**Self-lifting robot that coats live overhead conductors with silicone**

**Who and why**
- Grid operators want bare 10 kV conductors insulated near trees and roofs, with the line left on.
- An integrator sets each robot up for one operator's line sizes, radio and crew.
- Most sites have no access for a bucket truck or crane.

**Must do**
- Carry 7.4 kg of moisture-curing line coating per fill (0.9 kg/l).
- Coat at least 50 m of AC 95/16 (drawn as 14 mm) with 2.5 mm per fill.
- Take conductors of 11.6 to 22.4 mm and lay 2 to 4 mm on them, at 3 m/min or faster.
- Climb slopes of 10 degrees.
- Reach a wire 9 m above the ground. The crew's drone can carry 1.5 kg up to it.
- Stay on the wire, or hold its height, if power fails.
- Work 4 hours on one battery, which is changed on site.

**Limits**
- Empty mass 40 kg at most, carried by two people.
- Transport size with hoses fitted: 1,300 x 400 x 800 mm.
- Dry weather; up to 55 °C inside in the sun.

**Fits with**
- Coating hoses of 19 mm bore with G3/8 (ISO 228) ends.
- Filling, cleaning and a change of conductor size with hand tools, hull closed.

**Business**
- 40 a year.
- Aim: €14,000 for parts and assembly.
- The maker is a small-series machine builder with machining, sheet metal, welding, printing and electronics assembly, and regular suppliers of castings, mouldings, formed plastics, gears, springs and surface treatment.

# The design

**What the wire has to carry**

I allow 35 kg for the empty robot. With 7.4 kg of coating it weighs 42.4 x 9.81 = 416 N. A slope of 10 degrees pulls back with 416 x sin 10° = 72 N. The coat on AC 95/16 has a section of π/4 x (19² - 14²) = 130 mm², so 50 m needs 6.5 litres. The payload, at 0.9 kg/l, asks for 8.2 litres, and that sizes the hull.

**Getting up there**

The drone can't lift the robot, only something to hang it from. A ground winch with a pulley on the wire would load the conductor with both legs of the rope, over 800 N, and end in the crew's hands. So the winches ride in the robot. The drone lays a light hanger on the wire, and the robot climbs two insulating straps, 347 mm apart.

The hanger is an aluminium beam between stainless hook plates, about 0.9 kg. With 0.2 kg of tape in each strap the drone lifts 1.3 kg. A steel bar on the far side brings the hanger's weight under the wire, so the open slots need no gate.

The front strap takes about 0.6 of the 407 N below the hanger. At the full coil's 50 mm radius that is 12.2 N m, against 20 N m rated. Each drum holds π/4 x (100² - 38²) / 0.6 = 11.2 m of tape. Worm gears should hold the load without power, and a spring brake in each winch motor backs them.

**Letting the wire in**

The robot rises straight under the wire, so fixed arms would meet it from below and could not hook over it. Each arm therefore swings about 24 degrees outward on a 35 mm electric cylinder, one arm to each side. The pivots lie directly under the conductor, so the hull's weight puts no moment on the cylinders.

The arms are milled 6061. With the whole robot on the rear arm, its weakest section, two 14 mm legs 12 mm thick, bends at 416 x 30 / 672 = 19 MPa.

The wheels have a TPU tread with a 90 degree groove, which centres every conductor size. On a 14 mm wire they roll at 20 mm radius: 3 N m each gives 300 N, and 90 rpm gives 11 m/min. On 22.4 mm wire the force is still 260 N. Spring brakes in both wheel motors hold the robot on a slope. An acetal roller rises under the wire by the front wheel and locks it in. The hanger travels along, still hooked over the wire.

**Eight litres in a shallow hull**

A pump would leave curing paste in its clearances, so I use pistons. One barrel with the same 350 mm stroke would need a 173 mm bore and fill almost all of the 185 mm under the deck. One of 122 mm bore would need 700 mm of stroke and as much again for its screw, over the length limit. Two barrels of 122 mm bore fit side by side, with the motor between them, and feed the two halves of the die.

The motor turns two bronze nuts by spur gears, 18 to 70 teeth. The Tr20x4 screws only slide. At 4 kN each, with friction of 0.12, a nut needs about 7 N m; two need 3.6 N m at the pinion, and the motor gives 5. The 8 kN limit is 3.4 bar in both barrels. If one hose plugs, one barrel gets all of it, 6.8 bar, so the end plates and four tie bars round each barrel must bear that. Their stress is still to be worked out, first in the outlet plate round the necks.

The pistons are acetal with 0.6 mm of play. From 20 to 55 °C they grow about 0.4 mm more than the barrels.

**A die that follows the wire**

The conductor bends under the robot and climbs away behind the rear wheel. The head hinges on the rear arm from 1 degree below level to 18 above, and its tower floats on two rods. Plain bushes this short would jam, so the float has ball bushes. Small bearings in two cages, one for each face of a V, ride on the wire, and a sprung cradle presses from below.

A split die opens 80 mm to admit the wire. A tongue and groove centre the halves. Each half is held by two screws, so a change of conductor means four screws and two hoses. The screw drive closes with 130 N. The cradle takes up to an estimated 38 N of that; the remaining 92 N, over the 30 x 35 mm between tongue and groove, holds 0.9 bar.

**Made forty times a year**

- Tub, belt shell and cowl are vacuum-formed ASA, routed and painted. Injection moulds this large can't be paid back over 40 sets.
- The deck and cross plates are laser-cut 6061, then drilled and bored. Arms and most head parts are milled; most round parts are turned.
- Grip pockets and cable combs are printed PA12.
- Barrels are drawn tube, honed for the seals.
- Wheel motors, winches, cylinders and the two small worm motors are bought in pairs, which keeps the list of drives short.

**Wires, hoses and potential**

The whole hull works at line potential. Bare skids, beam and docks bond it on arrival; a sprung bronze tongue does so under way. Leads bridge the plastic bushes of the rear arm and head. The front arm has such bushes too, but no lead in the model yet; it needs one to the deck. Sixteen plugs leave a folded aluminium control box, and nine of their cables run through combs on the deck. Both hoses run outside, from the stern to the die.

The stop button cuts the drive relay and the brake supply together, so the brakes set.

**Building and servicing it**

The extruder is built first, from the gear plate outwards. Arms, winches, battery and electronics go on the deck, which is then screwed to the extruder. The shells follow, then the caps from the stern, the head and the hanger.

The battery comes out after four hatch screws, four strap screws and five plugs. The barrel caps unscrew through the stern for filling and cleaning.

**Check against the brief**

The model below still lacks the front arm's bonding lead and the barrel pressure switches that the closing note calls for. They hold up its release.

- Payload 7.4 kg: met, 8.18 litres x 0.9 = 7.36 kg, rounded.
- 50 m per fill: met, 63 m, less what stays in the hoses.
- Conductors and coat: wheels, hooks and guides take 11.6 to 22.4 mm. The die is worked out for AC 95/16; other sizes need their own halves, to be tested. With 4 mm on 22.4 mm wire the bore is 30.4 mm, wider than the 26 mm chamber, so chamber, tongue and closing force must be laid out anew.
- 3 m/min: the pistons' 1 mm/s gives 4.2 m/min with 4 mm on 22.4 mm wire. Paste flow through hose and die is to be tested.
- 10 degree slope: force met, 260 N against 72 N. At a friction of 0.2 the grooves grip with about 116 N, which leaves 44 N for the die's drag, not yet known. Below about 0.12 they slip, so greasy wire is to be tested with the pinch roller pressed harder.
- 9 m lift: met, 10 m of strap travel.
- Drone load 1.5 kg: met, about 1.3 kg.
- Power failure: to be tested. Worms alone can creep when shaken, and one winch alone would need 20.4 N m, just over its rating. A load that comes on at once counts double, 40.8 N m, so each winch motor has a spring brake and a gearbox that hold 41 N m at the drum. That leaves no margin: at the 40 kg allowed the load is 45.6 N m, so both must be rated higher.
- 4 hours: 25.2 V x 14 Ah / 85 W = 4.15 h. That is thin, and to be tested. The winch brakes take about 1 Wh more for each climb or descent. Thirteen of those use up the 13 Wh to spare, so the energy for 4 hours of fills must be added up, and a larger pack fitted if it falls short.
- Empty mass 40 kg: estimated at 30 to 35 kg, with 0.3 kg for the winch brakes, to be weighed. The weight lies toward the front, so with empty barrels the front one of two roof handles would bear well over 200 N. The hatch therefore has only two finger tabs, 34 mm wide and 16 mm high, which raise it but give no hold for the robot. Two people should lift by the four grips in the tub, whose bonded pockets, only 18 mm deep, are to be tested under the robot's weight, once their bond is calculated.
- Transport size: met, about 1,160 x 355 x 710 mm with the head at its highest.
- 55 °C: piston play met; the electronics, which have no fan, are to be tested after a heat balance.
- Live 10 kV work: strap insulation and bonding are to be tested, once the front arm has its lead.
- Hoses: met, 19 mm tails with G3/8 threads at caps and die.
- Hand-tool service with the hull closed: met for filling, cleaning and dies. The battery needs its hatch off.
- €14,000: not costed; quotes are still needed. Formed shells, laser-cut plates and paired bought drives serve it.

Two weak spots remain. The 4 bar relief valves pass stiff paste too slowly to protect a plugged barrel, so the plates must. They can't save a hose or its clip from 6.8 bar, so a flush-faced pressure switch on each barrel, with no port for paste to cure in, must stop the motor at 4 bar and back the pistons off. Hose and clip are to be tested at that pressure. The need for these switches is missed: their seat in the neck, the strength of the outlet plate where they pass it, and their leads to a control box whose sixteen plugs are all taken have to be worked out. The die's chamber is estimated at 0.7 bar, close to the 0.9 bar at which its faces part. This needs a sum with the paste's real viscosity, and a stronger closing drive if the pressure comes out higher.

design.py (build123d, millimetres) builds the pieces and their assembly, and ends with product, the parts list, where each made piece names the folder of its shop programs. Its other words: bodies: what moves as one, the first standing still; joins: how the copies of a body hold; joints: a tree, each at 0 in the pose drawn; stops: copies that meet at the end of a range; loops: pins that close a linkage; couples: gears, screws, belts and cables; followers: pushed along until they touch; springs: their two ends; cables: drawn only; order: each copy with the way it comes from, and how far; show: about six seconds of the product at work; stands: false if it is held, hung or bolted down; mounted: what a wall, door or bench holds; bends: pressed aside as the other moves; carries: the load of its use; yearly: how many are made in a year; spec: the ratings, loads, sizes and flows of such a product; drives: what moves each axis; tools: tool points with their payload; unit: two parts of one bought reducer or screw. Part 1 of 5:

FILE: design.py
import math
from contextlib import contextmanager
from functools import cache

from build123d import *

# x runs along the conductor from the tail to the nose, y away from the near side, z up from the keel.

# Stock
SHEET, PLATE_3, PLATE_5, PLATE_8, PLATE_10, PLATE_13 = 1.52, 3.04, 4.76, 7.94, 9.53, 12.7
BAR_8, BAR_10, BAR_13, BAR_14 = 7.938, 9.525, 12.7, 14.287
LEAD_IN, ROD_SEAT, PIN_GRIP = 0.5, 8.01, 0.02
PITCH = {3: 0.5, 4: 0.7, 5: 0.8, 6: 1, 8: 1.25}
CLEAR = {3: 3.4, 4: 4.5, 5: 5.5, 6: 6.6, 8: 9}
G38, G38_PITCH, G38_CORE = 16.662, 1.337, 15.478  # pipe thread G3/8, ISO 228
G18, G18_PITCH = 9.728, 0.907  # pipe thread G1/8, ISO 228

# Conductor: AC 95/16, the work that the robot hangs on. Wheels, hooks and guides take 11.6 to 22.4.
# Each size has its pair of die halves, split and bored where the upper V holds that conductor's axis (2.1 higher to 7.3 lower)
WIRE_D, WIRE_Z, COAT = 14, 427, 2.5
WIRE_ENDS, SAG = (-230, 1130), 12  # behind the rear wheel it rises by the sag angle; ahead it runs level

# Hull
HULL_L, HULL_W, WALL = 1000, 175, 2.5  # length, half width, formed wall
PLAN = [(0, 150, 30), (62, HULL_W, 30), (850, HULL_W, 250), (968, 112, 80), (HULL_L, 50, 30)]  # half outline: x, y, corner radius
NOSE_PLAN = [(x, y, r if r > 50 else 0) for x, y, r in PLAN]  # with its tight corners left sharp
LEDGE_Z, ROOF_Z, COWL_X, SEAM = 192, 313, 566, 0.7
DRAFT, CREASE_R = 1.1, 6
BELT_LOW = (186, 210, 268, 128, 45, 45)  # lower edge of the belt: x and z before and after its sweep, and the two radii
BELT_HIGH = (572, 302, 682, LEDGE_Z, 55, 55)  # its upper bevel
BELT_TOP = (BELT_HIGH[0] + BELT_HIGH[1] - ROOF_Z, ROOF_Z, *BELT_HIGH[2:4], 9, 55)  # roof, slope and the ledge that the cowl stands on
COWL_BEVEL, COWL_IN, CABIN_IN, EAVE_Z, EAVE_FALL = 33, 4.5, 16, 295, 2.8  # lean of the bevel, insets, the eave and its fall to the nose
BROW = [(800, ROOF_Z, 600), (1020, 286, 0)]
COWL_SEAM_X, COWL_SEAM_D, COWL_SEAM_DEEP = 870, 3.175, 1  # groove across the cowl's roof
WINDOW_Z, WINDOW_X, WINDOW_RUN, WINDOW_T, WINDOW_LAP = (232, 254), 716, 28, 1.5, 6  # sill and head, rear tip, run of its slanted end
WINDOW_END_R, WINDOW_END_OUT = 16, 7
TUB_BEVEL, TUB_BEVEL_H, TUB_LAP, TUB_IN, TUB_CREASE, TUB_STERN, CHIN, BILGE_R = 24, 31, 5.5, 18, 58, 28, 55, 50
TUB_PLAN = [(-100, HULL_W, 0), (835, HULL_W, 250), (950, 115, 95), (992, 30, 75)]
KEEL = [(690, 0, 1400), (905, 36, 220), (1010, 112, 0)]  # rise of the bow: x, z, corner radius
TUB_RIM = (222, 300, 140)  # height at the tail, x of the step, height forward of it
GRIP_X, GRIP_L, GRIP_TOP, GRIP_SILL, GRIP_DEEP, GRIP_R = (103, 536), 78, 52, 144, 140.5, 5
GRIP_ROOF, DRAINS_X = 6, (90, 580)
REAR_WELL = [(14, -100, 10), (150, -100, 10), (150, -149, 8), (231, -149, 8), (231, -52, 8), (243, -40, 8), (243, 36, 10), (180, 160, 10), (66, 160, 10), (14, 136, 10)]
FRONT_WELL = [(504, -149, 8), (580, -149, 8), (587, -142, 8), (684, -142, 10), (684, 116, 10), (555, 116, 10), (540, 24, 10), (492, 24, 8), (492, -40, 8), (504, -52, 8)]
STERN_NOTCH, STERN_NOTCH_Z = ((-20, 34), (14, 132)), 296  # the lowered head swings out through it
LUG_GAP = 0.1
LEDGE_W, LUG_IN, LUG_X, LUG_RISE, LUG_FEET = 26, 19, 775, 11, [(0, -9), (0, 9)]
POSTS = [(76, -146), (212, 146), (490, -146), (490, 146)]
HATCH, HATCH_T, HATCH_WELL = ((278, 458), (-96, 84)), 2.28, ((289, 447), (-80, 68))  # over the battery
HATCH_POSTS, HATCH_Z = [(x, y) for x in (287, 449) for y in (-86, 74)], ROOF_Z + HATCH_T
FAR = 1200

# Extruder
BARREL_Y, BARREL_Z, BARREL_OD, BARREL_WALL, BARREL_L, STROKE = 75, 108, 127, 2.5, 400, 350
BORE = BARREL_OD - 2 * BARREL_WALL
COAT_DENSITY = 0.9  # kg a litre: the line coating is a light silicone, 0.85 to 0.9
CHARGE_KG = round(2 * math.pi * BORE ** 2 / 4 * STROKE / 1e6 * COAT_DENSITY, 1)  # both barrels full, 8.2 litres
ORING, ORING_ROOT, ORING_GROOVE = (116, 3), 117.1, 3.6
OUTLET_X, NECK_FLANGE, NECK_SPIGOT, NECK_D, NECK_SCREWS = 30, 4, 10, 84, [(-38, -38), (38, -38)]
CAP_THREAD, CAP_PITCH, CAP_THREAD_END, CAP_RELIEF, MOUTH_D = 76, 2, 2.5, 3.5, 72  # M76x2, and the plain bore behind it
CAP_FLANGE, CAP_HOLLOW, CAP_FLOOR, CAP_SPANNER = 4, 60, 12, (6.2, 45)  # holes for a pin spanner: size and distance
CAP_RING, CAP_RING_ROOT, CAP_RING_GROOVE, CAP_RING_Z = (68, 2), 68.8, 2.7, 11.2
VALVE_RISE, VALVE_BAR, VALVE_L, VALVE_SLOT = 52, 4, 40, 16
NECK_X, NECK_L = OUTLET_X + PLATE_10, NECK_FLANGE + NECK_SPIGOT
BARREL_X = NECK_X + NECK_FLANGE
BARREL_SEAT, BARREL_PLAY = 3, 0.6  # the end play takes up the saw's scatter on barrels and tie bars
BARREL_LEAD_IN, SEAL_RAMP = 3, 20  # length and angle, ISO 3601-2
GEAR_PLATE_X = BARREL_X + BARREL_L - BARREL_SEAT
GEAR_PLATE_FRONT = GEAR_PLATE_X + PLATE_13
MODULE, GEAR_TEETH, PINION_TEETH, GEAR_W, BACKLASH = 2, 70, 18, 12, 0.12
PINION_Z = BARREL_Z + math.sqrt((MODULE * (GEAR_TEETH + PINION_TEETH) / 2) ** 2 - BARREL_Y ** 2)
NUT_BEARING, NUT_SEAT = (30, 42, 7), 42.02  # 6806; its outer ring floats in an H7 seat, so the thrust bearing takes all the thrust
THRUST_BALL_BEARING_BORE = 30  # bore of the shaft washer
THRUST_BALL_BEARING_OD = 47  # outside diameter of the housing washer
THRUST_BALL_BEARING_H = 11  # height
THRUST_BALL_BEARING_HB = 32  # bore of the housing washer, clear of the shaft
THRUST_BALL_BEARING_R = 0.6  # smallest corner radius of the washers
THRUST_BALL_BEARING_BALL = 6.35  # ball diameter
THRUST_BALL_BEARING_N = 17  # balls
NUT_SHOULDER, NUT_PILOT, NUT_FLANGE, NUT_FLANGE_T, NUT_PCD = 3, 33.5, 64, 7, 55
GEAR_X = GEAR_PLATE_FRONT + NUT_SHOULDER
THRUST_SEAT = 1.5
THRUST_X = GEAR_X + GEAR_W + NUT_FLANGE_T + THRUST_BALL_BEARING_H - THRUST_SEAT
THRUST_FRONT = THRUST_X + PLATE_13
SCREW_D, SCREW_LEAD, SCREW_FLATS = 20, 4, (14, 11)  # Tr20x4; spigot and its width across flats
PISTON_L, PISTON_SOCKET, PISTON_STUD = 28, 6, 12
PISTON_X = BARREL_X + NECK_SPIGOT + STROKE
COLLAR, COLLAR_PIN, COLLAR_PIN_AT = (28, 14), 5, 4.5
COLLAR_X = GEAR_PLATE_FRONT - NUT_BEARING[2] - COLLAR[1] - 0.02
SCREW_X, TAIL_X, TAIL_W = PISTON_X + PISTON_L - PISTON_SOCKET, 866, 99
TIE_AT = (45, 66)  # four tie bars stand evenly round each barrel, so that its thrust bearing stays square under load
TIES = [(side * BARREL_Y + a * TIE_AT[0], BARREL_Z + b * TIE_AT[1]) for side in (-1, 1) for a in (-1, 1) for b in (-1, 1)]
TAIL_BEARING = (5, 16, 5)  # 625
GUIDE_Y, GUIDE_END, GUIDE_LOW, GUIDE_SCREWS_Z, SENSOR_Z, SENSOR_L = TAIL_W + 0.5, 890, 92, (138, 170), 129, 26
GUIDE_MID = GUIDE_Y + PLATE_8 / 2
GUIDE_OVERRUN, BOW_SCREW_X, BOW_LEG = 3, 768, 12
ROLLER_X = TAIL_X + PLATE_10 / 2
TUB_SCREWS, TUB_STANDOFF, KEEL_SCREWS_Y, KEEL_HOLE = [(y, 160) for y in (-104, 0, 104)], 10, (-60, 60), 8.5
KEEL_SLEEVE = (6, 4.3, WALL)  # the keel screws bear on sleeves in wide holes, so the tub can grow with heat
DIMPLE_D, DIMPLE_DEEP, DIMPLE_SLOPE = 18, 3.5, 20  # keeps a keel screw's head off the ground

# Deck and what stands on it
DECK_Z = LEDGE_Z - WALL
DECK_UNDER = DECK_Z - PLATE_5
DECK_SCREWS = [(x, y) for x in (OUTLET_X + PLATE_10 / 2, GEAR_PLATE_X + PLATE_13 / 2, THRUST_X + PLATE_13 / 2) for y in (-108, 108)]
GUIDE_TOP_X = (600, 860)
BATTERY_X, BATTERY, BATTERY_TAB, BATTERY_SOCKETS = 368, (150, 88, 74), 18, [(56, 20), (-56, 20)]  # sockets: load, charge
BOX_X, BOX, BOX_BEND = 735, (180, 184, 60), 1.6
BOARD, BOARD_X, BOARD_HOLES, BOARD_LIFT = (140, 170, 1.6), 837, (128, 158), 8
SOCKET_ROWS, SOCKET_PITCH, SOCKET_COLUMNS, PLUG_L, HEADERS_X = (19, 43), 21, 8, 32, (784, 800)
LANE_Y, LANE_PITCH, LANES, CLAMPS_X, CLAMP_SCREWS = 138, 7, 5, (185, 456, 620), [(-9, 148), (9, 148)]
LID_SCREWS = [(x, BOX[2] - 7) for x in (30, 150)]
LINK, LINK_X, LINK_HOLES = (90, 110, 22), 850, (70, 122)
NOSE_CAMERA = (950, 0, sum(WINDOW_Z) / 2)

# Roof fittings
DOME_AT, DOME_D, DOME_H = (347, -50), 54, 61
TOGGLE_AT, STOP_AT, CHARGE_AT, FUSE_AT, AERIALS = (412, -70), (400, 112), (300, 112), (266, 112), [(385, 56), (465, 80)]
TAB_X, TAB_Y, TAB_W, TAB_RISE, TAB_FOOT, TAB_T, TAB_SCREWS = (294, 452), -18, 34, 15, 24, PLATE_3, (12, 16)

# Winches and hanger
STRAP_X, STRAP_Y, STRAP_W, STRAP_T, STRAP_TIP = (194, 541), -4, 38, 0.6, 292
DRUM_AT, DRUM_CORE, DRUM_W, DRUM_FLANGE, DRUM_FLANGE_T, DRUM_PCD, COIL_D = (-54, 256), 38, 40, 110, 2.28, 27, 100
WINCH_GAP, WINCH_SHAFT, WINCH_KEY, KEYWAY_TO = 47, 12, (4, 32), 7.8
ANCHOR_X, ANCHOR_HOLE, ANCHOR_SLIT, ANCHOR_PIN = -13.5, 6.5, 2.4, (5, 35)
WINCH_BOX, WINCH_CAN, WINCH_HOLES = (92, 64, 38), (50, 98), [(y, z) for y in (-22, 22) for z in (-22, 22)]
CHEEK = [(-145, DECK_Z, 0), (-145, 374, 26), (16, 332, 10), (16, 300, 10), (-26, DECK_Z + 30, 20), (-26, DECK_Z, 0)]
CHEEK_TIES, CHEEK_FEET_Y = [(STRAP_Y - 7.4, 322), (STRAP_Y + 9.4, 309), (-122, 341)], (-131, -84, -40)
BEAM_Y, BEAM_Z, BEAM, BEAM_R = -19, 412, (BAR_8, 44.45), 3
BALANCE_AT = (35, 396)  # the steel bar on the far side, which brings the hanger's weight under the conductor
HOOK_GAP, HOOK_SLOT, HOOK_CLEAR, HOOK_SLANT, HOOK_FOOT, HOOK_TOPS = 40, 26, 2.5, 65, 385, (446, 459)
HOOK_PINS = [(BEAM_Y, 426), (BEAM_Y, 404), (STRAP_Y - 4, 392)]
SKID_Y, SKID_NOSE = 8.5, 2
SKIDS = [(side * SKID_Y, WIRE_Z + math.sqrt(((WIRE_D + BAR_14) / 2) ** 2 - SKID_Y ** 2)) for side in (-1, 1)]
LIFT_OFF, DROP = 26, 10000  # wound in this far, wheels and cheeks pass over a conductor that rises from the hooks by the sag angle
DOCK_Z, DOCK_T, DOCK_FLOOR, DOCK_MOUTH, DOCK_HORN = BEAM_Z - BEAM[1] / 2 - LIFT_OFF, 11, 11, 22, 10

# Arms, each measured from its pivot under the conductor
WHEEL_X, PIVOT_Z = (131, 611), 215
GROOVE_R, WHEEL_R, WHEEL_W, TREAD = 15, 27, 29, 3  # 90 degree groove
AXLE = GROOVE_R + 10 + WIRE_Z - PIVOT_Z
WHEEL_BEARING, WHEEL_SEAT, ARM_IN, HOUSING, HOUSING_PCD = (15, 24, 5), 24.02, 24, (44, 6.5), 35  # 6802, pressed on the hub and slid into an H7 seat
CHEEK_Y, BRIDGE_W, BRIDGE_Z, BRIDGE_PITCH, BRIDGE_HOLES = -23, 68, (AXLE + 32, AXLE + 44), 24, (-15, 15)
BRIDGE_MID = sum(BRIDGE_Z) / 2
EYE_W, EYE_R, FOOT_T, FOOT_X, FOOT_Y = 40, 12, 8, (-34, 28.9), (-14, 100)
FOOT_SCREWS = [(x, y) for x in (-24, 20) for y in (22, 62)]
MOTOR_D, MOTOR_L, MOTOR_PCD, MOTOR_BOSS, MOTOR_SHAFT, MOTOR_OUT = 42, 114, 35, 25, 8, 28
MOTOR_SUNK, MOTOR_PLUG, SET_SCREW_Y, SET_SCREW_TOP = 7, 7, 19, MOTOR_SHAFT / 2 + 6  # set screws only keep the keyed hubs in place
SHAFT_KEY, SHAFT_KEY_DEEP, SHAFT_KEY_END, SHAFT_KEYWAY_TO = (2, 18), 1.2, 10, 5  # DIN 6885, its middle 10 from the shaft's end
REAR_ARM_T, REAR_ARM_W = 12, 60
FRONT_ARM_T, FRONT_ARM_W, COVER_W, COVER_Z = 34, 50, 42, (29, 261)
BELT_TEETH, BELT_PITCH, BELT_W, PULLEY_TEETH = 90, 5, 15, 16  # HTD 5M
BELT_C = (BELT_TEETH - PULLEY_TEETH) * BELT_PITCH / 2
PULLEY_Y, PULLEY_L, PULLEY_HUB, BELT_MOTOR_Y = 31.5, 25, 6, 28
COVER_SCREWS_Z = (90, 150)
COVER_ARCH, COVER_ARCH_Z, COVER_ARCH_R = (31, 20), (214, 251), 9  # raised over the upper pulley: widths at foot and crown
EDGE_STRIP, EDGE_SCREWS_Z, EDGE_STRIP_Y = (10, 60), [219 + 12.5 * k for k in range(5)], (30, 43)
CAP_X, CAP_Y, CAP_H, CAP_R, CAP_SCREWS = (-36, 52), (-60, 29), 29, 18, [(-24, 0), (24, 0)]
CLEVIS_STAND, CLEVIS_W, CLEVIS_SCREWS = 14, 31, [(-5, -13), (5, -13)]
CYLINDER_D, CYLINDER_ROD, CYLINDER_L, CYLINDER_EYE, CYLINDER_FOOT = 20, 9, 142, 8, (86, 5)
CYLINDER_STROKE = 35  # all of it is used, so its two end switches mark the arm shut and open
FRONT_PIN = (ARM_IN + FRONT_ARM_T + PLATE_3 + CLEVIS_STAND, 206)
CYLINDER_REACH = math.dist(FRONT_PIN, CYLINDER_FOOT)
REAR_PIN_Y = ARM_IN + REAR_ARM_T + CLEVIS_STAND
REAR_PIN = (REAR_PIN_Y, CYLINDER_FOOT[1] + math.sqrt(CYLINDER_REACH ** 2 - (CYLINDER_FOOT[0] - REAR_PIN_Y) ** 2))

# Pinch roller on the front arm
PINCH_X, PINCH_ROD_Y, PINCH_SCREW_Y, PINCH_STROKE = 42, -49, -30, 40
PINCH_ROOT, PINCH_W = 8, 19.6
PINCH_Z = WIRE_Z - PIVOT_Z - PINCH_ROOT - WIRE_D / math.sqrt(2)
PINCH_BASE, PINCH_TOP, SLIDER_Z, SLIDER_RELIEF = (72, 80), (240, 254), (170, 199, 217), (5, 13)
PINCH_BASE_SCREWS, PINCH_TOP_SCREWS = [(-43, 91), (-43, 109)], [(-39.5, 243.5), (-39.5, 250.5)]
TONGUE_T, TONGUE_W, TONGUE_SCREWS = 0.61, 12, [(-22, 175), (-14.5, 175)]
TONGUE_LOW, TONGUE_TOUCH_X, TONGUE_FREE = 162, 12, 7  # its run under the roller, where it touches ahead of the wheel, degrees of preload
WORM_BOX, WORM_END, WORM_HOLES, WORM_OUT = (46, 32, 25), 14.5, [(x, y) for x in (-25, 8) for y in (-9, 9)], 14
TR8, TR8_LEAD, TR8_NUT, TR8_PCD, COUPLING = 8, 4, (10.2, 15, 22, 3.5), 16, (16, 22)  # nut: body, length, flange, its thickness
TR8_JOURNAL = 4.98  # 5 f7
SCREW_BEARING, SCREW_SEAT, SCREW_PLAY, COUPLING_SCREWS = (10, 15, 4), 14.99, 0.5, (11.3, 18.5)  # 6700 in an M7 seat; set screws above the motor's face

# Coating head, measured from its hinge as if it stood level
HINGE_X, HINGE_Z, HINGE_RANGE = 157, 518, (-13, 6)
HEAD_WIRE, TOWER_X, TOWER_Y, ROD_PITCH, TOWER_L = -95, -123, 47, 76, 98
RODS_X = (TOWER_X - ROD_PITCH / 2, TOWER_X + ROD_PITCH / 2)
HEAD_X = (TOWER_X - TOWER_L / 2, TOWER_X + TOWER_L / 2)
BRACKET_T, BRACKET_Y, FORK_Y, BASE_Z, TOP_Z, ROD_SOCKET = 15.2, (36, 58), (17.1, 22.9, 37.1), (-136, -128), (126, 136), 3  # sizes across the conductor
FLOAT, DIE_LIFT, CROSS_PIN = 36, 80, (2, 16)
GUIDE_ROD, BALL_BUSH, BUSH_GROOVE = 7.995, (8, 15, 24), (14.3, 1.1, 17.5)  # h6; LM8UU; its grooves' root, width and span
HINGE_STOP_X, HINGE_STOP_D = -20, 4
SPRING_X, SPRING_D, SPRING_WIRE, SPRING_FREE, SPRING_SEAT = -50, 9, 0.8, 42, 8
GUARD_SCREWS, STALK_SCREWS = [(-64, 1), (-31, 1)], [(-146, 0), (-137, 0)]
CAMERA, CAMERA_AT, CAMERA_TILT, CAMERA_HOLES = (42, 52, 42), (-185, 34), 30, (-10, 10)
CARRIAGE_Z, CARRIAGE_Y, SADDLE_T = (-92, -67), (-26, 24, 60), 10
CARRIAGE_BOSS_Z = FLOAT - DIE_LIFT - BALL_BUSH[2] / 2 - 2
VEE, CAGE, CAGE_STAND, CAGE_WINDOW, CAGE_SCREW = 70, (23, 6), 0.5, (37, 15.4), 13.5
CAGE_L, CAGE_LEAD_IN = TOWER_L - 2, 3  # they pass the lower die's face 1 clear
APEX = HEAD_WIRE + WIRE_D / 2 / math.sin(math.radians(VEE / 2))
CAGE_PINS = [side * (6.5 + 9 * k) for side in (-1, 1) for k in range(4)]
DIE, DIE_CHAMBER, DIE_PORT, DIE_SCREWS = (30, 44, 35), (18, 26, 25), (-16, 16), [(-7, 29.5), (7, 29.5)]  # port: behind the face, above the split
DIE_TONGUE, DIE_TONGUE_Y, DIE_PLAY, DIE_DOWELS, DIE_DOWEL, DIE_ENTRY = (3.2, 3), 17.5, 0.1, [(-15, 24), (15, 24)], (3, 10), 1
CRADLE_X, CRADLE_W, CRADLE_Z, CRADLE_STUDS = (-161, -81), 24, (-115, -103.5), (-153, -89)
CRADLE_RANGE, CRADLE_STUD = (BASE_Z[1] - CRADLE_Z[0], 4), (5, 60, 16)  # stud: thread in the cradle, whole length, thread for the nut
CRADLE_SPRING, CRADLE_SPRING_FREE, CRADLE_SPRING_SEATS = (9, 0.8), 38, (4.5, 6)  # seats in base and cradle
CRADLE_SPRING_Z = (BASE_Z[1] - CRADLE_SPRING_SEATS[0], CRADLE_Z[0] + CRADLE_SPRING_SEATS[1])
SPOOL_ROOT, SPOOL_W, SPOOL_FLANK, SPOOLS_X = 4, 14, 25, (-137, -121, -105)
SPOOL_Z = HEAD_WIRE - SPOOL_ROOT - WIRE_D / 2 / math.cos(math.radians(SPOOL_FLANK))
BLEED_X = -10
STUD_SLEEVE, HOSE_D, HOSE_BORE, NIPPLE_L, TAIL_L = 15, 25, 19, 55, 38

X, Y, Z = Vector(1, 0, 0), Vector(0, 1, 0), Vector(0, 0, 1)
CUT = Mode.SUBTRACT


# Features

def rounded(points, close=True):
    """A wire through points (x, y) or (x, y, corner radius)."""
    ends, edges = [], []
    for k, (x, y, *r) in enumerate(points):
        p = Vector(x, y)
        if r and r[0]:
            a, b = ((Vector(*points[i % len(points)][:2]) - p).normalized() for i in (k - 1, k + 1))
            half = math.radians(a.get_angle(b)) / 2
            ends.append((p + a * (r[0] / math.tan(half)), p + (a + b).normalized() * (r[0] / math.sin(half) - r[0]), p + b * (r[0] / math.tan(half))))
        else:
            ends.append((p, None, p))
    for k, (a, mid, b) in enumerate(ends):
        if mid is not None:
            edges.append(Edge.make_three_point_arc(a, mid, b))
        if (close or k + 1 < len(ends)) and (ends[(k + 1) % len(ends)][0] - b).length > 1e-6:
            edges.append(Edge.make_line(b, ends[(k + 1) % len(ends)][0]))
    return Wire(edges)


def shifted(points, by, close=True):
    """The same corners, moved to the right of their run."""
    out = []
    for k, (x, y, r) in enumerate(points):
        p = Vector(x, y)
        a = (p - Vector(*points[k - 1][:2])).normalized()
        b = (Vector(*points[(k + 1) % len(points)][:2]) - p).normalized()
        if not close:
            a, b = (b, b) if k == 0 else (a, a) if k == len(points) - 1 else (a, b)
        q = p + Vector(a.Y + b.Y, -a.X - b.X) * (by / (1 + a.dot(b)))
        out.append((q.X, q.Y, r and r + math.copysign(1, a.cross(b).Z) * by))
    return out


def oblong(xs, ys, r=0):
    return [(xs[0], ys[0], r), (xs[1], ys[0], r), (xs[1], ys[1], r), (xs[0], ys[1], r)]


def about(middle, size):
    return middle - size / 2, middle + size / 2


def mirrored(half):
    """An outline that is symmetric about its first coordinate's zero."""
    return half + [(-a, *rest) for a, *rest in half[::-1]]


def circle_of(d, count, start=0, centre=(0, 0)):
    return [(centre[0] + d / 2 * math.cos(a), centre[1] + d / 2 * math.sin(a)) for a in (math.radians(start + 360 * k / count) for k in range(count))]


def on(axis, level, points):
    """Points of a plane square to an axis: (y, z) on X, (x, z) on Y, (x, y) on Z."""
    return [Vector(level, a, b) if axis == X else Vector(a, level, b) if axis == Y else Vector(a, b, level) for a, b in points]


def sketch(points, axis, level):
    plane = Plane.YZ.offset(level) if axis == X else Plane.XZ.offset(-level) if axis == Y else Plane.XY.offset(level)
    return plane * Face(rounded(points))


def prism(points, axis, span, mode=Mode.ADD):
    extrude(sketch(points, axis, span[0]), amount=span[1] - span[0], dir=axis, mode=mode)


def block(xs, ys, zs, mode=Mode.ADD):
    with Locations((sum(xs) / 2, sum(ys) / 2, sum(zs) / 2)):
        Box(xs[1] - xs[0], ys[1] - ys[0], zs[1] - zs[0], mode=mode)


def turned(profile, mode=Mode.ADD):
    """A revolve about Z of points (radius, z)."""
    revolve(Plane.XZ * Face(rounded(profile)), Axis.Z, mode=mode)


def rounds(points, way, profile, mode):
    """A round feature (radius, depth) that starts at each point and runs along way."""
    tool = Solid.revolve(Plane.XZ * Face(rounded([(0, profile[0][1]), *profile, *[(0, profile[-1][1])] * bool(profile[-1][0])])), 360, Axis.Z)
    add([Plane(p, z_dir=way) * tool for p in points], mode=mode)


def bosses(points, way, d, length):
    rounds(points, way, [(d / 2, 0), (d / 2, length)], Mode.ADD)


def holes(points, way, d, depth, lead=0):
    rounds(points, way, [(d / 2 + lead, 0), *[(d / 2, lead)] * bool(lead), (d / 2, depth)], CUT)


def tapped(points, way, m, depth, through=False):
    """Threads to a depth; a blind one is drilled three pitches further and ends in the drill's point."""
    core, end = (m - PITCH[m]) / 2, depth + 3 * PITCH[m]
    rounds(points, way, [(m / 2, 0), (m / 2, depth)] + ([] if through else [(core, depth), (core, end), (0, end + 0.6 * core)]), CUT)


def sunk(points, way, m, depth):
    """Clearance holes, countersunk for ISO 10642."""
    head = 1.12 * m + 0.05
    rounds(points, way, [(head, 0), (CLEAR[m] / 2, head - CLEAR[m] / 2), (CLEAR[m] / 2, depth)], CUT)


def hexagon(across, span, mode=Mode.ADD):
    prism(circle_of(across / math.cos(math.radians(30)), 6), Z, span, mode)


def strip(line, t, axis, span):
    """Sheet bent along a middle line (a, b, radius)."""
    prism(shifted(line, t / 2, False) + shifted(line, -t / 2, False)[::-1], axis, span)


def key_seat(z):
    """A shaft's seat for its key, on +x."""
    prism(oblong(about(0, SHAFT_KEY[0]), about(z, SHAFT_KEY[1]), SHAFT_KEY[0] / 2), X, (MOTOR_SHAFT / 2 - SHAFT_KEY_DEEP, MOTOR_SHAFT), CUT)


def keyway(span, side=1):
    block(sorted((0, side * SHAFT_KEYWAY_TO)), about(0, SHAFT_KEY[0]), span, CUT)


def keyhole(centre, d, span):
    """An opening for a barrel's cap, with a slot above it for the valve."""
    y, z = centre
    holes([Vector(span[0], y, z)], X, d, span[1] - span[0])
    prism(oblong(about(y, VALVE_SLOT), (z, z + VALVE_RISE + VALVE_SLOT / 2), VALVE_SLOT / 2), X, span, CUT)


def gear_outline(teeth):
    """Involute teeth of 20 degrees, the first on +x."""
    pitch = MODULE * teeth / 2
    base, tip, root = pitch * math.cos(math.radians(20)), pitch + MODULE, pitch - 1.25 * MODULE
    involute = lambda r: math.tan(math.acos(min(base / r, 1))) - math.acos(min(base / r, 1))
    half = lambda r: (math.pi * MODULE / 2 - BACKLASH) / (2 * pitch) + involute(pitch) - involute(r)
    low, edges = max(base, root + 0.3 * MODULE), []
    foot = half(low) + 0.25 * MODULE / root
    for k in range(teeth):
        p = lambda r, a: Vector(r * math.cos(a + 2 * math.pi * k / teeth), r * math.sin(a + 2 * math.pi * k / teeth))
        for side in (-1, 1):
            edges.append(Edge.make_three_point_arc(p(root, side * foot), p(root + 0.18 * MODULE, side * (half(low) + 0.05 * MODULE / root)), p(low, side * half(low))))
            edges.append(Edge.make_three_point_arc(*(p(r, side * half(r)) for r in (low, pitch, tip))))
        edges += [Edge.make_three_point_arc(p(tip, -half(tip)), p(tip, 0), p(tip, half(tip))), Edge.make_line(p(root, foot), p(root, 2 * math.pi / teeth - foot))]
    return Face(Wire(edges))


# Hull: each shell is its outer form less the same form one wall further in

def plan(inset, half=PLAN):
    return shifted(half + [(x, -y, r) for x, y, r in half[::-1]], inset)


def under(edge, lift):
    """The side view of what lies under a swept edge of the belt, lifted square to itself."""
    x0, z0, x1, z1, r0, r1 = edge
    return shifted([(-FAR, z0, 0), (x0, z0, r0), (x1, z1, r1), (FAR, z1, 0), (FAR, -FAR, 0), (-FAR, -FAR, 0)], -lift)


def across(points):
    return Solid.extrude(sketch(points, Y, -FAR / 4), Y * (FAR / 2))


def upright(points, span):
    return Solid.extrude(sketch(points, Z, span[0]), Z * (span[1] - span[0]))


def tapered(inset, span, lean, half=PLAN):
    """The hull's outline over a span of heights, leaning in by an angle."""
    return Solid.extrude_taper(sketch(plan(inset, half)[::-1], Z, span[0]), Z * (span[1] - span[0]), lean)


def rim(inset, edge, lift, level=None):
    """The hull's outline at an inset, following a swept edge of the belt, or level."""
    corners, line = plan(inset), under(edge, lift)[:4]
    tail, side, high, low = 100, corners[1][1], line[0][1], line[3][1]
    bend = rounded([(tail, high), line[1], line[2], (LUG_X, low)], False).edges()
    if level is not None:
        bend, high, low = [Edge.make_line(((e @ 0).X, level), ((e @ 1).X, level)) for e in bend], level, level
    nose = rounded([(LUG_X, side), *corners[2:-2], (LUG_X, -side)], False)
    stern = rounded([(tail, -side), *corners[-2:], *corners[:2], (tail, side)], False)
    far, near = ([Plane.XZ.offset(y) * e for e in bend] for y in (-side, side))
    return Wire([*(Pos(Z=high) * stern).edges(), *far, *(Pos(Z=low) * nose).edges(), *near])


def bevel(edge, inset, lean, t, lifts, span, flare=0):
    """A solid whose flank leans in along a swept edge of the belt, between two lifts; above them it widens by flare."""
    d0, d1 = (inset + h * math.tan(math.radians(lean)) + t / math.cos(math.radians(lean)) for h in lifts)
    return Solid.make_loft([rim(d0 - 4 * (lean > 0), edge, lifts[0], span[0]), rim(d0, edge, lifts[0]), rim(d1, edge, lifts[1]), rim(d1 - flare, edge, lifts[1], span[1])], ruled=True)


def border(faces):
    """The edges round a patch of faces."""
    edges = [e for f in faces for e in f.edges()]
    return [e for e in edges if edges.count(e) == 1]


@cache
def belt_form(t):
    wall = tapered(t - (LEDGE_Z - BELT_LOW[3] + 20) * math.tan(math.radians(DRAFT)), (BELT_LOW[3] - 20, ROOF_Z + 10), DRAFT)
    form = (wall & bevel(BELT_HIGH, COWL_IN, COWL_BEVEL, t, (-14, 16), (50, 400)) & across(under(BELT_TOP, -t))).solid()
    upper = [f for f in form.faces() if f.normal_at().Z > 0.2]
    return form.fillet(CREASE_R - t, border(upper) + border([f for f in upper if f.normal_at().Z > 0.65 and abs(f.center().Y) < 1]))


@cache
def cowl_form(t):
    skirt = bevel(BELT_HIGH, COWL_IN, COWL_BEVEL, t, (-8, 30), (150, 400)) & across(under(BELT_HIGH, 28 - t))
    cabin = tapered(CABIN_IN + t, (LEDGE_Z - 10, ROOF_Z + 20), DRAFT, NOSE_PLAN)
    eave = tapered(CABIN_IN + t * math.sqrt(2) - 130, (EAVE_Z - 130, EAVE_Z + 45), 45, NOSE_PLAN).rotate(Axis((BELT_HIGH[0] + 60, 0, EAVE_Z), Y), EAVE_FALL)
    brow = across(shifted([(COWL_X - 30, 170, 0), (COWL_X - 30, ROOF_Z, 0), *BROW, (BROW[-1][0], 170, 0)], t))
    house = (cabin & eave & brow).solid()
    upper, top = ([f for f in house.faces() if f.normal_at().Z > up] for up in (0.2, 0.9))
    corners = [e for e in house.edges() if e.bounding_box().min.X > PLAN[3][0] - 10 and abs(e.center().Y) > 20 and e.bounding_box().size.Z > 8]
    house = house.fillet(CREASE_R - t, [e for e in border(upper) + border(top) if e.center().X > COWL_X] + corners)
    return (house + (skirt & brow)).solid()


def transom(z):
    """The outside of the tub's stern wall, which leans by the draft and touches the standoffs."""
    return OUTLET_X - TUB_STANDOFF - WALL - 0.04 + (TUB_SCREWS[0][1] - z) * math.tan(math.radians(DRAFT))


@cache
def tub_form(t):
    top = TUB_RIM[0] + 10
    body = tapered(TUB_IN + t, (-20, top + 30), -DRAFT, TUB_PLAN) & across(shifted([(-200, 0, 0), (-200, 300, 0), (KEEL[-1][0], 300, 0), *KEEL[::-1]], t))
    chine = [e for e in border([f for f in body.faces() if f.normal_at().Z < -0.5]) if e.center().X > 0]
    crease = TUB_CREASE + t * math.tan(math.radians(TUB_BEVEL / 2))
    body = body.solid().fillet(BILGE_R - t, chine) & upright(oblong((crease, FAR), (-FAR, FAR)), (-50, 400))
    side = lambda z: HULL_W - TUB_IN - t + (z + 20) * math.tan(math.radians(DRAFT))
    section = mirrored([(side(top + 30), top + 30, 0), (side(t), t, BILGE_R - t)])
    stern = Solid.make_loft([sketch(shifted(section, (crease - x) * math.tan(math.radians(TUB_STERN))), X, x).outer_wire() for x in (crease, 10)], ruled=True)
    stern &= across([(transom(-20) + t, -20), (transom(300) + t, 300), (FAR, 300), (FAR, -20)])
    stern = stern.solid().fillet(CREASE_R - t, [e for e in stern.faces().sort_by(Axis.X)[0].edges() if e.center().Z < top])
    knee = t * math.tan(math.radians(TUB_BEVEL / 2))
    flare = bevel(BELT_LOW, TUB_LAP, -TUB_BEVEL, t, (-TUB_BEVEL_H - 6, knee), (50, top), 2)
    level, lean = BELT_LOW[3] - TUB_BEVEL_H, math.radians(CHIN)
    inset = lambda z: TUB_LAP + TUB_BEVEL_H * math.tan(math.radians(TUB_BEVEL)) + (level - z) * math.tan(lean) + t / math.cos(lean)
    chin = Solid.make_loft([sketch(plan(inset(min(z, level + 16)), NOSE_PLAN), Z, z).outer_wire() for z in (level - 26, level + 16, top + 10)], ruled=True)
    top_r, rise = DIMPLE_D / 2 + t * math.tan(math.radians(DIMPLE_SLOPE / 2)), DIMPLE_DEEP + 1
    dimples = [Solid.make_cone(top_r + rise / math.tan(math.radians(DIMPLE_SLOPE)), top_r, rise, Plane((THRUST_X + PLATE_13 / 2, y, t - 1))) for y in KEEL_SCREWS_Y]
    return (((body + stern) & across(under(BELT_LOW, -TUB_BEVEL_H / 2))) + (flare & chin) - dimples).solid()


def lug_places():
    """Where the cowl is screwed down, each with its outward direction as x."""
    corners = plan(LUG_IN)
    a, b = (Vector(*corners[k][:2]) for k in (3, 4))
    way = (a - b).normalized()
    nose, out = b + way * 22, Vector(way.Y, -way.X)
    spots = [(Vector(LUG_X, HULL_W - LUG_IN), Y), (nose, out)]
    return [Plane((p.X, side * p.Y, LEDGE_Z), x_dir=(n.X, side * n.Y, 0), z_dir=Z).location for p, n in spots for side in (-1, 1)]


LUGS = [tuple((place * Pos(*p)).position)[:2] for place in lug_places() for p in LUG_FEET]
LUG_SCREW = Pos(LUG_IN - COWL_IN - LUG_RISE * math.tan(math.radians(COWL_BEVEL)), 0, LUG_RISE) * Rot(Y=90 - COWL_BEVEL)
TABS = [Pos(TAB_X[0], TAB_Y, HATCH_Z), Pos(TAB_X[1], TAB_Y, HATCH_Z) * Rot(Z=180)]
TAB_HOLES = [(TAB_SCREWS[0], side * TAB_SCREWS[1] / 2) for side in (-1, 1)]
ROOF_HOLES = [(CLEAR[4], POSTS + HATCH_POSTS), (12.3, [CHARGE_AT, FUSE_AT]), (16.3, [STOP_AT]), (6.5, AERIALS[1:])]
HATCH_HOLES = [(CLEAR[4], HATCH_POSTS + [tuple((h * Pos(*p)).position)[:2] for h in TABS for p in TAB_HOLES]), (12.3, [DOME_AT, TOGGLE_AT]), (6.5, AERIALS[:1])]
NOSE_WELL = [(x, y, max(r, 10)) for x, y, r in [(COWL_X + 8, HULL_W - LEDGE_W, 0), *plan(LEDGE_W)[2:-2], (COWL_X + 8, LEDGE_W - HULL_W, 0)]]


def make_belt_shell():
    with BuildPart() as shell:
        add(belt_form(0))
        add(belt_form(WALL), mode=CUT)
        prism(under(BELT_LOW, 0), Y, about(0, FAR), CUT)
        for well in (REAR_WELL, oblong(*HATCH_WELL, 10), FRONT_WELL, NOSE_WELL):
            prism(well, Z, (LEDGE_Z - 10, ROOF_Z + 1), CUT)
        prism(oblong(*STERN_NOTCH, 8), Z, (STERN_NOTCH_Z, ROOF_Z + 1), CUT)
        for d, points in ROOF_HOLES:
            holes(on(Z, ROOF_Z, points), -Z, d, WALL)
        holes(on(Z, LEDGE_Z, LUGS), -Z, CLEAR[3], WALL)
    return shell.part


def window_ends():
    """The rear tip of the window on each side: middle of its rounded end at the head."""
    side = HULL_W - CABIN_IN - 1 + WINDOW_END_OUT
    return [Vector(WINDOW_X + WINDOW_END_R - 2, y, WINDOW_Z[1]) for y in (-side, side)]


def cowl_seam():
    """The middle line of the round groove, from eave to eave."""
    def over(y):
        point, normal = cowl_form(0).find_intersection_points(Axis((COWL_SEAM_X, y, FAR), -Z))[0]
        return point + normal * (COWL_SEAM_D / 2 - COWL_SEAM_DEEP), Vector(0, normal.Z, -normal.Y)
    (top, _), (eave, fall) = over(0), over(HULL_W - CABIN_IN - 22)
    corner, end = (eave + fall * ((z - eave.Z) / fall.Z) for z in (top.Z, EAVE_Z - 20))
    return rounded(mirrored([(end.Y, end.Z, 0), (corner.Y, corner.Z, CREASE_R + 1)]), False)


def make_cowl():
    with BuildPart() as cowl:
        add(cowl_form(0))
        add(cowl_form(WALL), mode=CUT)
        prism(under(BELT_TOP, SEAM), Y, about(0, FAR), CUT)
        block((0, COWL_X), about(0, FAR), (0, FAR), CUT)
        prism(FRONT_WELL, Z, (LEDGE_Z, ROOF_Z + 1), CUT)
        tip = window_ends()[0]
        run, drop = Vector(WINDOW_RUN, 0, 2 + WINDOW_Z[0] - WINDOW_Z[1]), Z * -2
        prism([(tip.X, WINDOW_Z[1]), (tip.X, WINDOW_Z[1] - 2), (tip.X + WINDOW_RUN, WINDOW_Z[0]), (FAR, WINDOW_Z[0]), (FAR, WINDOW_Z[1])], Y, about(0, FAR), CUT)
        for end in window_ends():
            for start, way in ((end, drop), (end + drop, Vector(WINDOW_RUN, 0, run.Z))):
                extrude(Plane(start) * Face(Wire.make_circle(WINDOW_END_R)), amount=way.length, dir=way, mode=CUT)
        for screw in (Plane(place * LUG_SCREW) for place in lug_places()):
            holes([screw.origin + screw.z_dir], -screw.z_dir, 3.8, WALL + 2)
        seam = Plane.YZ.offset(COWL_SEAM_X) * cowl_seam()
        sweep(Plane(seam @ 0, z_dir=seam % 0) * Face(Wire.make_circle(COWL_SEAM_D / 2)), seam, mode=CUT)
    return cowl.part


def bow_seat():
    """Where the keel's arc crosses the bow screws, with z square to it and inward."""
    (x, _, r), (x1, z1, _) = KEEL[:2]
    start = x - r * math.tan(math.atan2(z1, x1 - x) / 2)
    return Pos(start, 0, r) * Rot(Y=-math.degrees(math.asin((BOW_SCREW_X - start) / r))) * Pos(Z=-r)


KEEL_SCREWS = [Pos(THRUST_X + PLATE_13 / 2, y, DIMPLE_DEEP) for y in KEEL_SCREWS_Y] + [Pos(Y=side * GUIDE_MID) * bow_seat() for side in (-1, 1)]
BARRELS = [(-BARREL_Y, BARREL_Z), (BARREL_Y, BARREL_Z)]
STERN_OPENING = NECK_D + 4


def make_tub():
    with BuildPart() as tub:
        add(tub_form(0))
        add(tub_form(WALL), mode=CUT)
        prism([(-FAR, TUB_RIM[0]), (TUB_RIM[1], TUB_RIM[0]), (TUB_RIM[1], TUB_RIM[2]), (FAR, TUB_RIM[2]), (FAR, FAR), (-FAR, FAR)], Y, about(0, FAR), CUT)
        for x in GRIP_X:
            for side in (-1, 1):
                prism(oblong(about(x, GRIP_L), (side * GRIP_SILL, side * HULL_W), GRIP_R), Z, (-1, GRIP_TOP), CUT)
        for centre in BARRELS:
            keyhole(centre, STERN_OPENING, (transom(BARREL_Z) - 2, transom(BARREL_Z) + WALL + 2))
        holes(on(X, transom(TUB_SCREWS[0][1]) - 0.5, TUB_SCREWS), X, CLEAR[4], WALL + 1)
        for seat in map(Plane, KEEL_SCREWS):
            holes([seat.origin - seat.z_dir * 0.5], seat.z_dir, KEEL_HOLE, WALL + 1)
        holes([X * x for x in DRAINS_X], Z, 8, WALL)
    return tub.part


def make_grip_pocket():
    """Bonded behind its window in the bilge."""
    skin = WALL + 0.15
    side = lambda z: HULL_W - TUB_IN - skin + (z + 20) * math.tan(math.radians(DRAFT))
    with BuildPart() as pocket:
        prism([(0, skin), (side(skin), skin, BILGE_R - skin), (side(GRIP_TOP + GRIP_ROOF), GRIP_TOP + GRIP_ROOF), (0, GRIP_TOP + GRIP_ROOF)], X, about(0, GRIP_L + 9))
        block(about(0, FAR), (0, GRIP_DEEP - 2.5), (0, 100), CUT)
        prism([(GRIP_DEEP, 20, 2), (HULL_W, 18), (HULL_W, GRIP_TOP), (GRIP_DEEP, GRIP_TOP, 3)], X, about(0, GRIP_L - 1), CUT)
    return pocket.part


def make_cowl_lug():
    """Stands on the ledge, behind the cowl's bevel, and holds a threaded insert."""
    face = lambda h: LUG_IN - COWL_IN - h * math.tan(math.radians(COWL_BEVEL)) - (WALL + LUG_GAP) / math.cos(math.radians(COWL_BEVEL))
    with BuildPart() as lug:
        prism([(face(0) - 1, 0), (face(1.5), 1.5), (face(16), 16), (-7, 16), (-7, 0)], Y, about(0, 10))
        prism(oblong((-7, 6), about(0, 27), 2), Z, (0, 4))
        holes(on(Z, 0, LUG_FEET), Z, CLEAR[3], 4)
        holes([(LUG_SCREW * Pos(Z=-WALL - LUG_GAP)).position], LUG_SCREW.position - (LUG_SCREW * Pos(Z)).position, 4, 6.5)
    return lug.part


def window_line():
    corners = plan(CABIN_IN + WALL + 1.6 + WINDOW_T / 2, NOSE_PLAN)
    return [(WINDOW_X - 10, corners[1][1], 0), *[(x, y, r or 6) for x, y, r in corners[2:-2]], (WINDOW_X - 10, -corners[1][1], 0)]


def make_window():
    with BuildPart() as window:
        strip(window_line(), WINDOW_T, Z, (WINDOW_Z[0] - WINDOW_LAP, WINDOW_Z[1] + WINDOW_LAP))
    return window.part


def make_roof_post():
    return tie(BAR_10, ROOF_Z - WALL - DECK_Z, 4, 10)


def make_hatch():
    """Lifts off for the battery, by its two tabs."""
    with BuildPart() as hatch:
        prism(oblong(*HATCH, 8), Z, (0, HATCH_T))
        for d, points in HATCH_HOLES:
            holes(on(Z, 0, points), Z, d, HATCH_T)
    return hatch.part


def make_hatch_tab():
    """A low slanted lip for two fingertips: it raises the hatch, but gives no hold for the robot."""
    t = TAB_T
    with BuildPart() as tab:
        strip([(TAB_FOOT, t / 2, 0), (0, t / 2, 1.6 * t), (-TAB_RISE, TAB_RISE, 0)], t, Y, about(0, TAB_W))
        holes(on(Z, 0, TAB_HOLES), Z, CLEAR[4], t)
    return tab.part


# Extruder

NECK_BOLTS = [(y + a, z + b) for y, z in BARRELS for a, b in NECK_SCREWS]
MOTOR_HOLES = circle_of(MOTOR_PCD, 4, 45)


def bulkhead(half_width, t):
    """The outline that the cross plates share, with the holes for tie bars and deck."""
    prism(mirrored([(half_width, DECK_UNDER, 3), (half_width, 28, 22)]), X, (0, t))
    holes(on(X, 0, TIES), X, CLEAR[5], t)
    tapped([Vector(t / 2, y, DECK_UNDER) for _, y in DECK_SCREWS[:2]], -Z, 4, 10)


def make_outlet_plate():
    """Holds the barrels' necks; the caps unscrew through it."""
    with BuildPart() as plate:
        bulkhead(135, PLATE_10)
        prism(mirrored([(135, BARREL_Z + 58), (139, BARREL_Z + 28, 50), (139, BARREL_Z - 28, 50), (135, BARREL_Z - 58)]), X, (0, PLATE_10))  # wider beside the necks
        for centre in BARRELS:
            keyhole(centre, NECK_D + 0.6, (0, PLATE_10))
        prism(mirrored([(6, 70, 5), (20, 40, 4)]), X, (0, PLATE_10), CUT)
        holes(on(X, 0, NECK_BOLTS), X, CLEAR[4], PLATE_10)
        tapped(on(X, 0, TUB_SCREWS), X, 4, PLATE_10, through=True)
    return plate.part


def make_gear_plate():
    """Seats the barrels and the motor behind, and the nuts' bearings in front."""
    with BuildPart() as plate:
        bulkhead(143, PLATE_13)
        holes(on(X, 0, BARRELS), X, BARREL_OD + 0.3, BARREL_SEAT + BARREL_PLAY, LEAD_IN)
        holes(on(X, 0, BARRELS), X, NUT_BEARING[1] - 4, PLATE_13)
        holes(on(X, PLATE_13, BARRELS), -X, NUT_SEAT, NUT_BEARING[2], LEAD_IN)
        for centre in BARRELS:  # vents behind the pistons
            holes(on(X, 0, circle_of(84, 7, 90, centre)), X, 28, PLATE_13)
        holes([Vector(0, 0, PINION_Z)], X, MOTOR_D + 0.4, MOTOR_SUNK, LEAD_IN)
        holes([Vector(0, 0, PINION_Z)], X, MOTOR_BOSS + 0.1, PLATE_13)
        sunk(on(X, PLATE_13, circle_of(MOTOR_PCD, 4, 45, (0, PINION_Z))), -X, 3, PLATE_13)
    return plate.part


def make_thrust_plate():
    """Each thrust bearing has a milled seat in a hub, with four spokes to its tie bars."""
    with BuildPart() as plate:
        bulkhead(134, PLATE_13)
        for y in KEEL_SCREWS_Y:  # legs for the tub
            prism(oblong(about(y, 14), (DIMPLE_DEEP + WALL, 34), 2), X, (0, PLATE_13))
            tapped([Vector(PLATE_13 / 2, y, DIMPLE_DEEP + WALL)], Z, 4, 12)
        holes(on(X, 0, BARRELS), X, THRUST_BALL_BEARING_HB, PLATE_13)
        holes(on(X, 0, BARRELS), X, THRUST_BALL_BEARING_OD + 0.3, THRUST_SEAT, 0.3)
        prism(mirrored([(y, BARREL_Z + z, 8) for y, z in ((16, 66), (25, 26), (25, -26), (16, -69))]), X, (0, PLATE_13), CUT)
        for side in (-1, 1):
            prism(oblong((side * 122, side * 152), (GRIP_TOP + GRIP_ROOF + 0.5, 76), 3), X, (0, PLATE_13))  # ear that the front grip lifts against
            prism([(side * y, z, 6) for y, z in ((150, 76), (125, 76), (125, 134), (150, 184))], X, (0, PLATE_13), CUT)
            for up in (-1, 1):
                prism([(side * BARREL_Y + y, BARREL_Z + up * z, 5) for y, z in mirrored([(25, 66), (7, 38)])], X, (0, PLATE_13), CUT)
        holes(on(X, 0, [(side * GUIDE_MID, z) for side in (-1, 1) for z in GUIDE_SCREWS_Z]), X, CLEAR[4], PLATE_13)
    return plate.part


def tie(d, length, m, depth):
    with BuildPart() as bar:
        bosses([Vector()], Z, d, length)
        tapped([Vector()], Z, m, depth)
        tapped([Z * length], -Z, m, depth)
    return bar.part


def sleeve(d, bore, length):
    with BuildPart() as tube:
        bosses([Vector()], Z, d, length)
        holes([Vector()], Z, bore, length)
    return tube.part


def make_tie_bar():
    return tie(BAR_10, GEAR_PLATE_X - NECK_X, 5, 15)


def make_gear_spacer():
    """Turned to length, since it sets the nuts' end play."""
    return sleeve(BAR_10, CLEAR[5], THRUST_X - GEAR_PLATE_FRONT)


BARREL_MOUTH = BORE + 2 * BARREL_LEAD_IN * math.tan(math.radians(SEAL_RAMP))


def make_barrel():
    """Drawn tube, honed for the seals."""
    with BuildPart() as barrel:
        bosses([Vector()], Z, BARREL_OD, BARREL_L)
        for end, way in ((Vector(), Z), (Z * BARREL_L, -Z)):
            rounds([end], way, [(BARREL_MOUTH / 2, 0), (BORE / 2, BARREL_LEAD_IN), (BORE / 2, BARREL_L)], CUT)
    return barrel.part

def seal_groove(z):
    turned(oblong((ORING_ROOT / 2, BARREL_OD), about(z, ORING_GROOVE)), CUT)


CAP_MINOR = round(CAP_THREAD - 1.08 * CAP_PITCH, 1)


def make_barrel_neck():
    """z = 0 bears on the outlet plate. The cap screws into it, and the valve's port opens at the top of the bore."""
    spigot, relief = BORE / 2 - 0.3, CAP_THREAD_END + CAP_RELIEF
    ramp = (CAP_MINOR - MOUTH_D) / 2 / math.tan(math.radians(SEAL_RAMP))
    with BuildPart() as neck:
        turned([(CAP_THREAD / 2, -PLATE_10), (NECK_D / 2 - LEAD_IN, -PLATE_10), (NECK_D / 2, LEAD_IN - PLATE_10), (NECK_D / 2, 0), (BARREL_OD / 2, 0), (BARREL_OD / 2, NECK_FLANGE),
                (spigot, NECK_FLANGE), (spigot, NECK_L - 1), (spigot - 0.5, NECK_L), (MOUTH_D / 2, NECK_L), (MOUTH_D / 2, relief + ramp), (CAP_MINOR / 2, relief),
                (CAP_THREAD / 2 + 0.3, relief), (CAP_THREAD / 2 + 0.3, CAP_THREAD_END), (CAP_THREAD / 2, CAP_THREAD_END)])
        seal_groove(NECK_FLANGE + NECK_SPIGOT / 2)
        holes([Y * VALVE_RISE], Z, G18, NECK_L)
        tapped(on(Z, 0, NECK_SCREWS), Z, 4, 8)
    return neck.part


def make_outlet_cap():
    """Unscrews from the stern for filling and cleaning. Its flat face lies flush with the neck's, so the piston leaves nothing behind; the floor takes a G3/8 nipple."""
    nose, back, floor, root = MOUTH_D / 2 - 0.1, -PLATE_10 - CAP_FLANGE, NECK_L - CAP_FLOOR, CAP_THREAD / 2 - 0.75 * CAP_PITCH
    with BuildPart() as cap:
        turned([(G38 / 2, floor), (CAP_HOLLOW / 2, floor), (CAP_HOLLOW / 2, back), (NECK_D / 2, back), (NECK_D / 2, -PLATE_10), (root, -PLATE_10), (root, CAP_RELIEF - PLATE_10), (CAP_THREAD / 2, CAP_RELIEF - PLATE_10),
                (CAP_THREAD / 2, CAP_THREAD_END), (nose, CAP_THREAD_END + CAP_PITCH), (nose, NECK_L - LEAD_IN), (nose - LEAD_IN, NECK_L), (G38 / 2, NECK_L)])
        turned(oblong((CAP_RING_ROOT / 2, CAP_THREAD), about(CAP_RING_Z, CAP_RING_GROOVE)), CUT)
        rounds(on(Z, floor, circle_of(CAP_SPANNER[1], 2)), Z, [(CAP_SPANNER[0] / 2, 0), (CAP_SPANNER[0] / 2, 6), (0, 7.8)], CUT)
    return cap.part


def make_stop_collar():
    """Pinned to the screw, it meets the nut's end when the barrel is full, so that a stall loads no bearing."""
    with BuildPart() as collar:
        bosses([Vector()], Z, *COLLAR)
        holes([Z * COLLAR[1]], -Z, SCREW_D + 0.1, COLLAR[1], LEAD_IN)
        holes([Vector(0, -COLLAR[0] / 2, COLLAR_PIN_AT)], Y, COLLAR_PIN - PIN_GRIP, COLLAR[0])
    return collar.part


PISTON_SEALS = (6, PISTON_L - 6)


def make_piston():
    """All its holes are blind, and the play leaves the acetal room to grow at 55 C."""
    r = BORE / 2 - 0.3
    with BuildPart() as piston:
        turned([(0, 0), (r - 0.7, 0), (r, 1.5), (r, PISTON_L - 1.5), (r - 0.7, PISTON_L), (0, PISTON_L)])
        for z in PISTON_SEALS:
            seal_groove(z)
        holes([Z * PISTON_L], -Z, SCREW_D + 0.1, PISTON_SOCKET, LEAD_IN)
        tapped([Z * (PISTON_L - PISTON_SOCKET)], -Z, 6, PISTON_STUD + 2)
        rounds(on(Z, PISTON_L, circle_of(72, 6)), -Z, [(14, 0), (14, 13), (0, 21.4)], CUT)  # drilled for lightness
    return piston.part


def make_gear():
    with BuildPart() as gear:
        extrude(gear_outline(GEAR_TEETH), amount=GEAR_W, dir=Z)
        holes([Z * GEAR_W], -Z, NUT_PILOT + 0.04, GEAR_W, LEAD_IN)
        tapped(on(Z, GEAR_W, circle_of(NUT_PCD, 4, 45)), -Z, 4, GEAR_W, through=True)
        holes(on(Z, GEAR_W, circle_of(96, 10)), -Z, 24, GEAR_W)
    return gear.part


PINION_HUB = (22, 8)


def make_pinion():
    with BuildPart() as pinion:
        extrude(gear_outline(PINION_TEETH), amount=GEAR_W, dir=Z)
        bosses([Z * GEAR_W], Z, *PINION_HUB)
        holes([Vector()], Z, MOTOR_SHAFT + 0.02, GEAR_W + PINION_HUB[1], LEAD_IN)
        keyway((0, GEAR_W + PINION_HUB[1]))
        tapped([Vector(0, PINION_HUB[0] / 2, GEAR_W + PINION_HUB[1] / 2)], -Y, 4, PINION_HUB[0] / 2, through=True)
    return pinion.part


def make_tail_plate():
    """Joins the screws' tails; their flats keep them from turning."""
    with BuildPart() as plate:
        prism(mirrored([(TAIL_W - 26, 17, 8), (TAIL_W - 16, 27, 3), (TAIL_W, 27, 2), (TAIL_W, -15, 2)]), X, (0, PLATE_10))
        for y in (-BARREL_Y, BARREL_Y):
            prism(oblong(about(y, SCREW_FLATS[1] + 0.3), about(0, SCREW_FLATS[0] + 0.3), 2.5), X, (0, PLATE_10), CUT)
        for side in (-1, 1):
            tapped([Vector(PLATE_10 / 2, side * TAIL_W, 0)], Y * -side, 5, 9)
    return plate.part


SENSORS_X = (ROLLER_X - STROKE, ROLLER_X)


def make_guide_frame():
    """x = 0 stands on the thrust plate. The slot runs on past both ends of the stroke, and the leg carries the tub's bow."""
    length, slot, end = GUIDE_END - THRUST_FRONT, TAIL_BEARING[1] + 0.6, TAIL_BEARING[1] / 2 + GUIDE_OVERRUN
    sole = Plane(Pos(-THRUST_FRONT) * bow_seat() * Pos(Z=WALL + 0.03))
    heel, toe = (sole.origin + sole.x_dir * x for x in about(0, BOW_LEG))
    with BuildPart() as frame:
        prism([(0, GUIDE_LOW, 2), (heel.X - 8, GUIDE_LOW, 6), (heel.X, heel.Z), (toe.X, toe.Z), (toe.X - 4, GUIDE_LOW, 6), (length, GUIDE_LOW, 2), (length, DECK_UNDER, 2), (0, DECK_UNDER, 2)], Y, about(0, PLATE_8))
        prism(oblong((ROLLER_X - STROKE - THRUST_FRONT - end, ROLLER_X - THRUST_FRONT + end), about(BARREL_Z, slot), 7.9), Y, about(0, PLATE_8), CUT)
        for xs in ((38, 94), (111, 228), (238, 352)):
            prism(oblong(xs, (125, DECK_UNDER - 8), 10), Y, about(0, PLATE_8), CUT)
        tapped([Vector(0, 0, z) for z in GUIDE_SCREWS_Z], X, 4, 10)
        tapped([Vector(x - THRUST_FRONT, 0, DECK_UNDER) for x in GUIDE_TOP_X], -Z, 4, 10)
        tapped([Vector(x - THRUST_FRONT, -PLATE_8 / 2, SENSOR_Z) for x in SENSORS_X], Y, 8, PLATE_8, through=True)
        tapped([sole.origin], sole.z_dir, 4, 10)
    return frame.part


# Deck, battery and control box

ARM_FRAMES = [Pos(WHEEL_X[0], 0, PIVOT_Z), Pos(WHEEL_X[1], 0, PIVOT_Z) * Rot(Z=180)]
CHEEKS_X = [x + side * (WINCH_GAP + PLATE_8) / 2 for x in STRAP_X for side in (-1, 1)]
FOOT_BOLTS = [tuple((frame * Pos(*p)).position)[:2] for frame in ARM_FRAMES for p in FOOT_SCREWS]
CHEEK_BOLTS = [(x, y) for x in CHEEKS_X for y in CHEEK_FEET_Y]
GUIDE_BOLTS = [(x, side * GUIDE_MID) for x in GUIDE_TOP_X for side in (-1, 1)]
STRAP_BOLTS = [(x, side * (BATTERY[1] / 2 + BATTERY_TAB / 2 + 3)) for x in (-20, 20) for side in (-1, 1)]
BOARD_BOLTS = [(BOARD_X + a * BOARD_HOLES[0] / 2, b * BOARD_HOLES[1] / 2) for a in (-1, 1) for b in (-1, 0, 1)]
NOSE_BOLTS = [(x, CAMERA[1] / 2 + 16) for x in (-10, 10)]
EARTH_AT = (706, -118)
CLAMP_BOLTS = [(x + a, y) for x in CLAMPS_X for a, y in CLAMP_SCREWS]
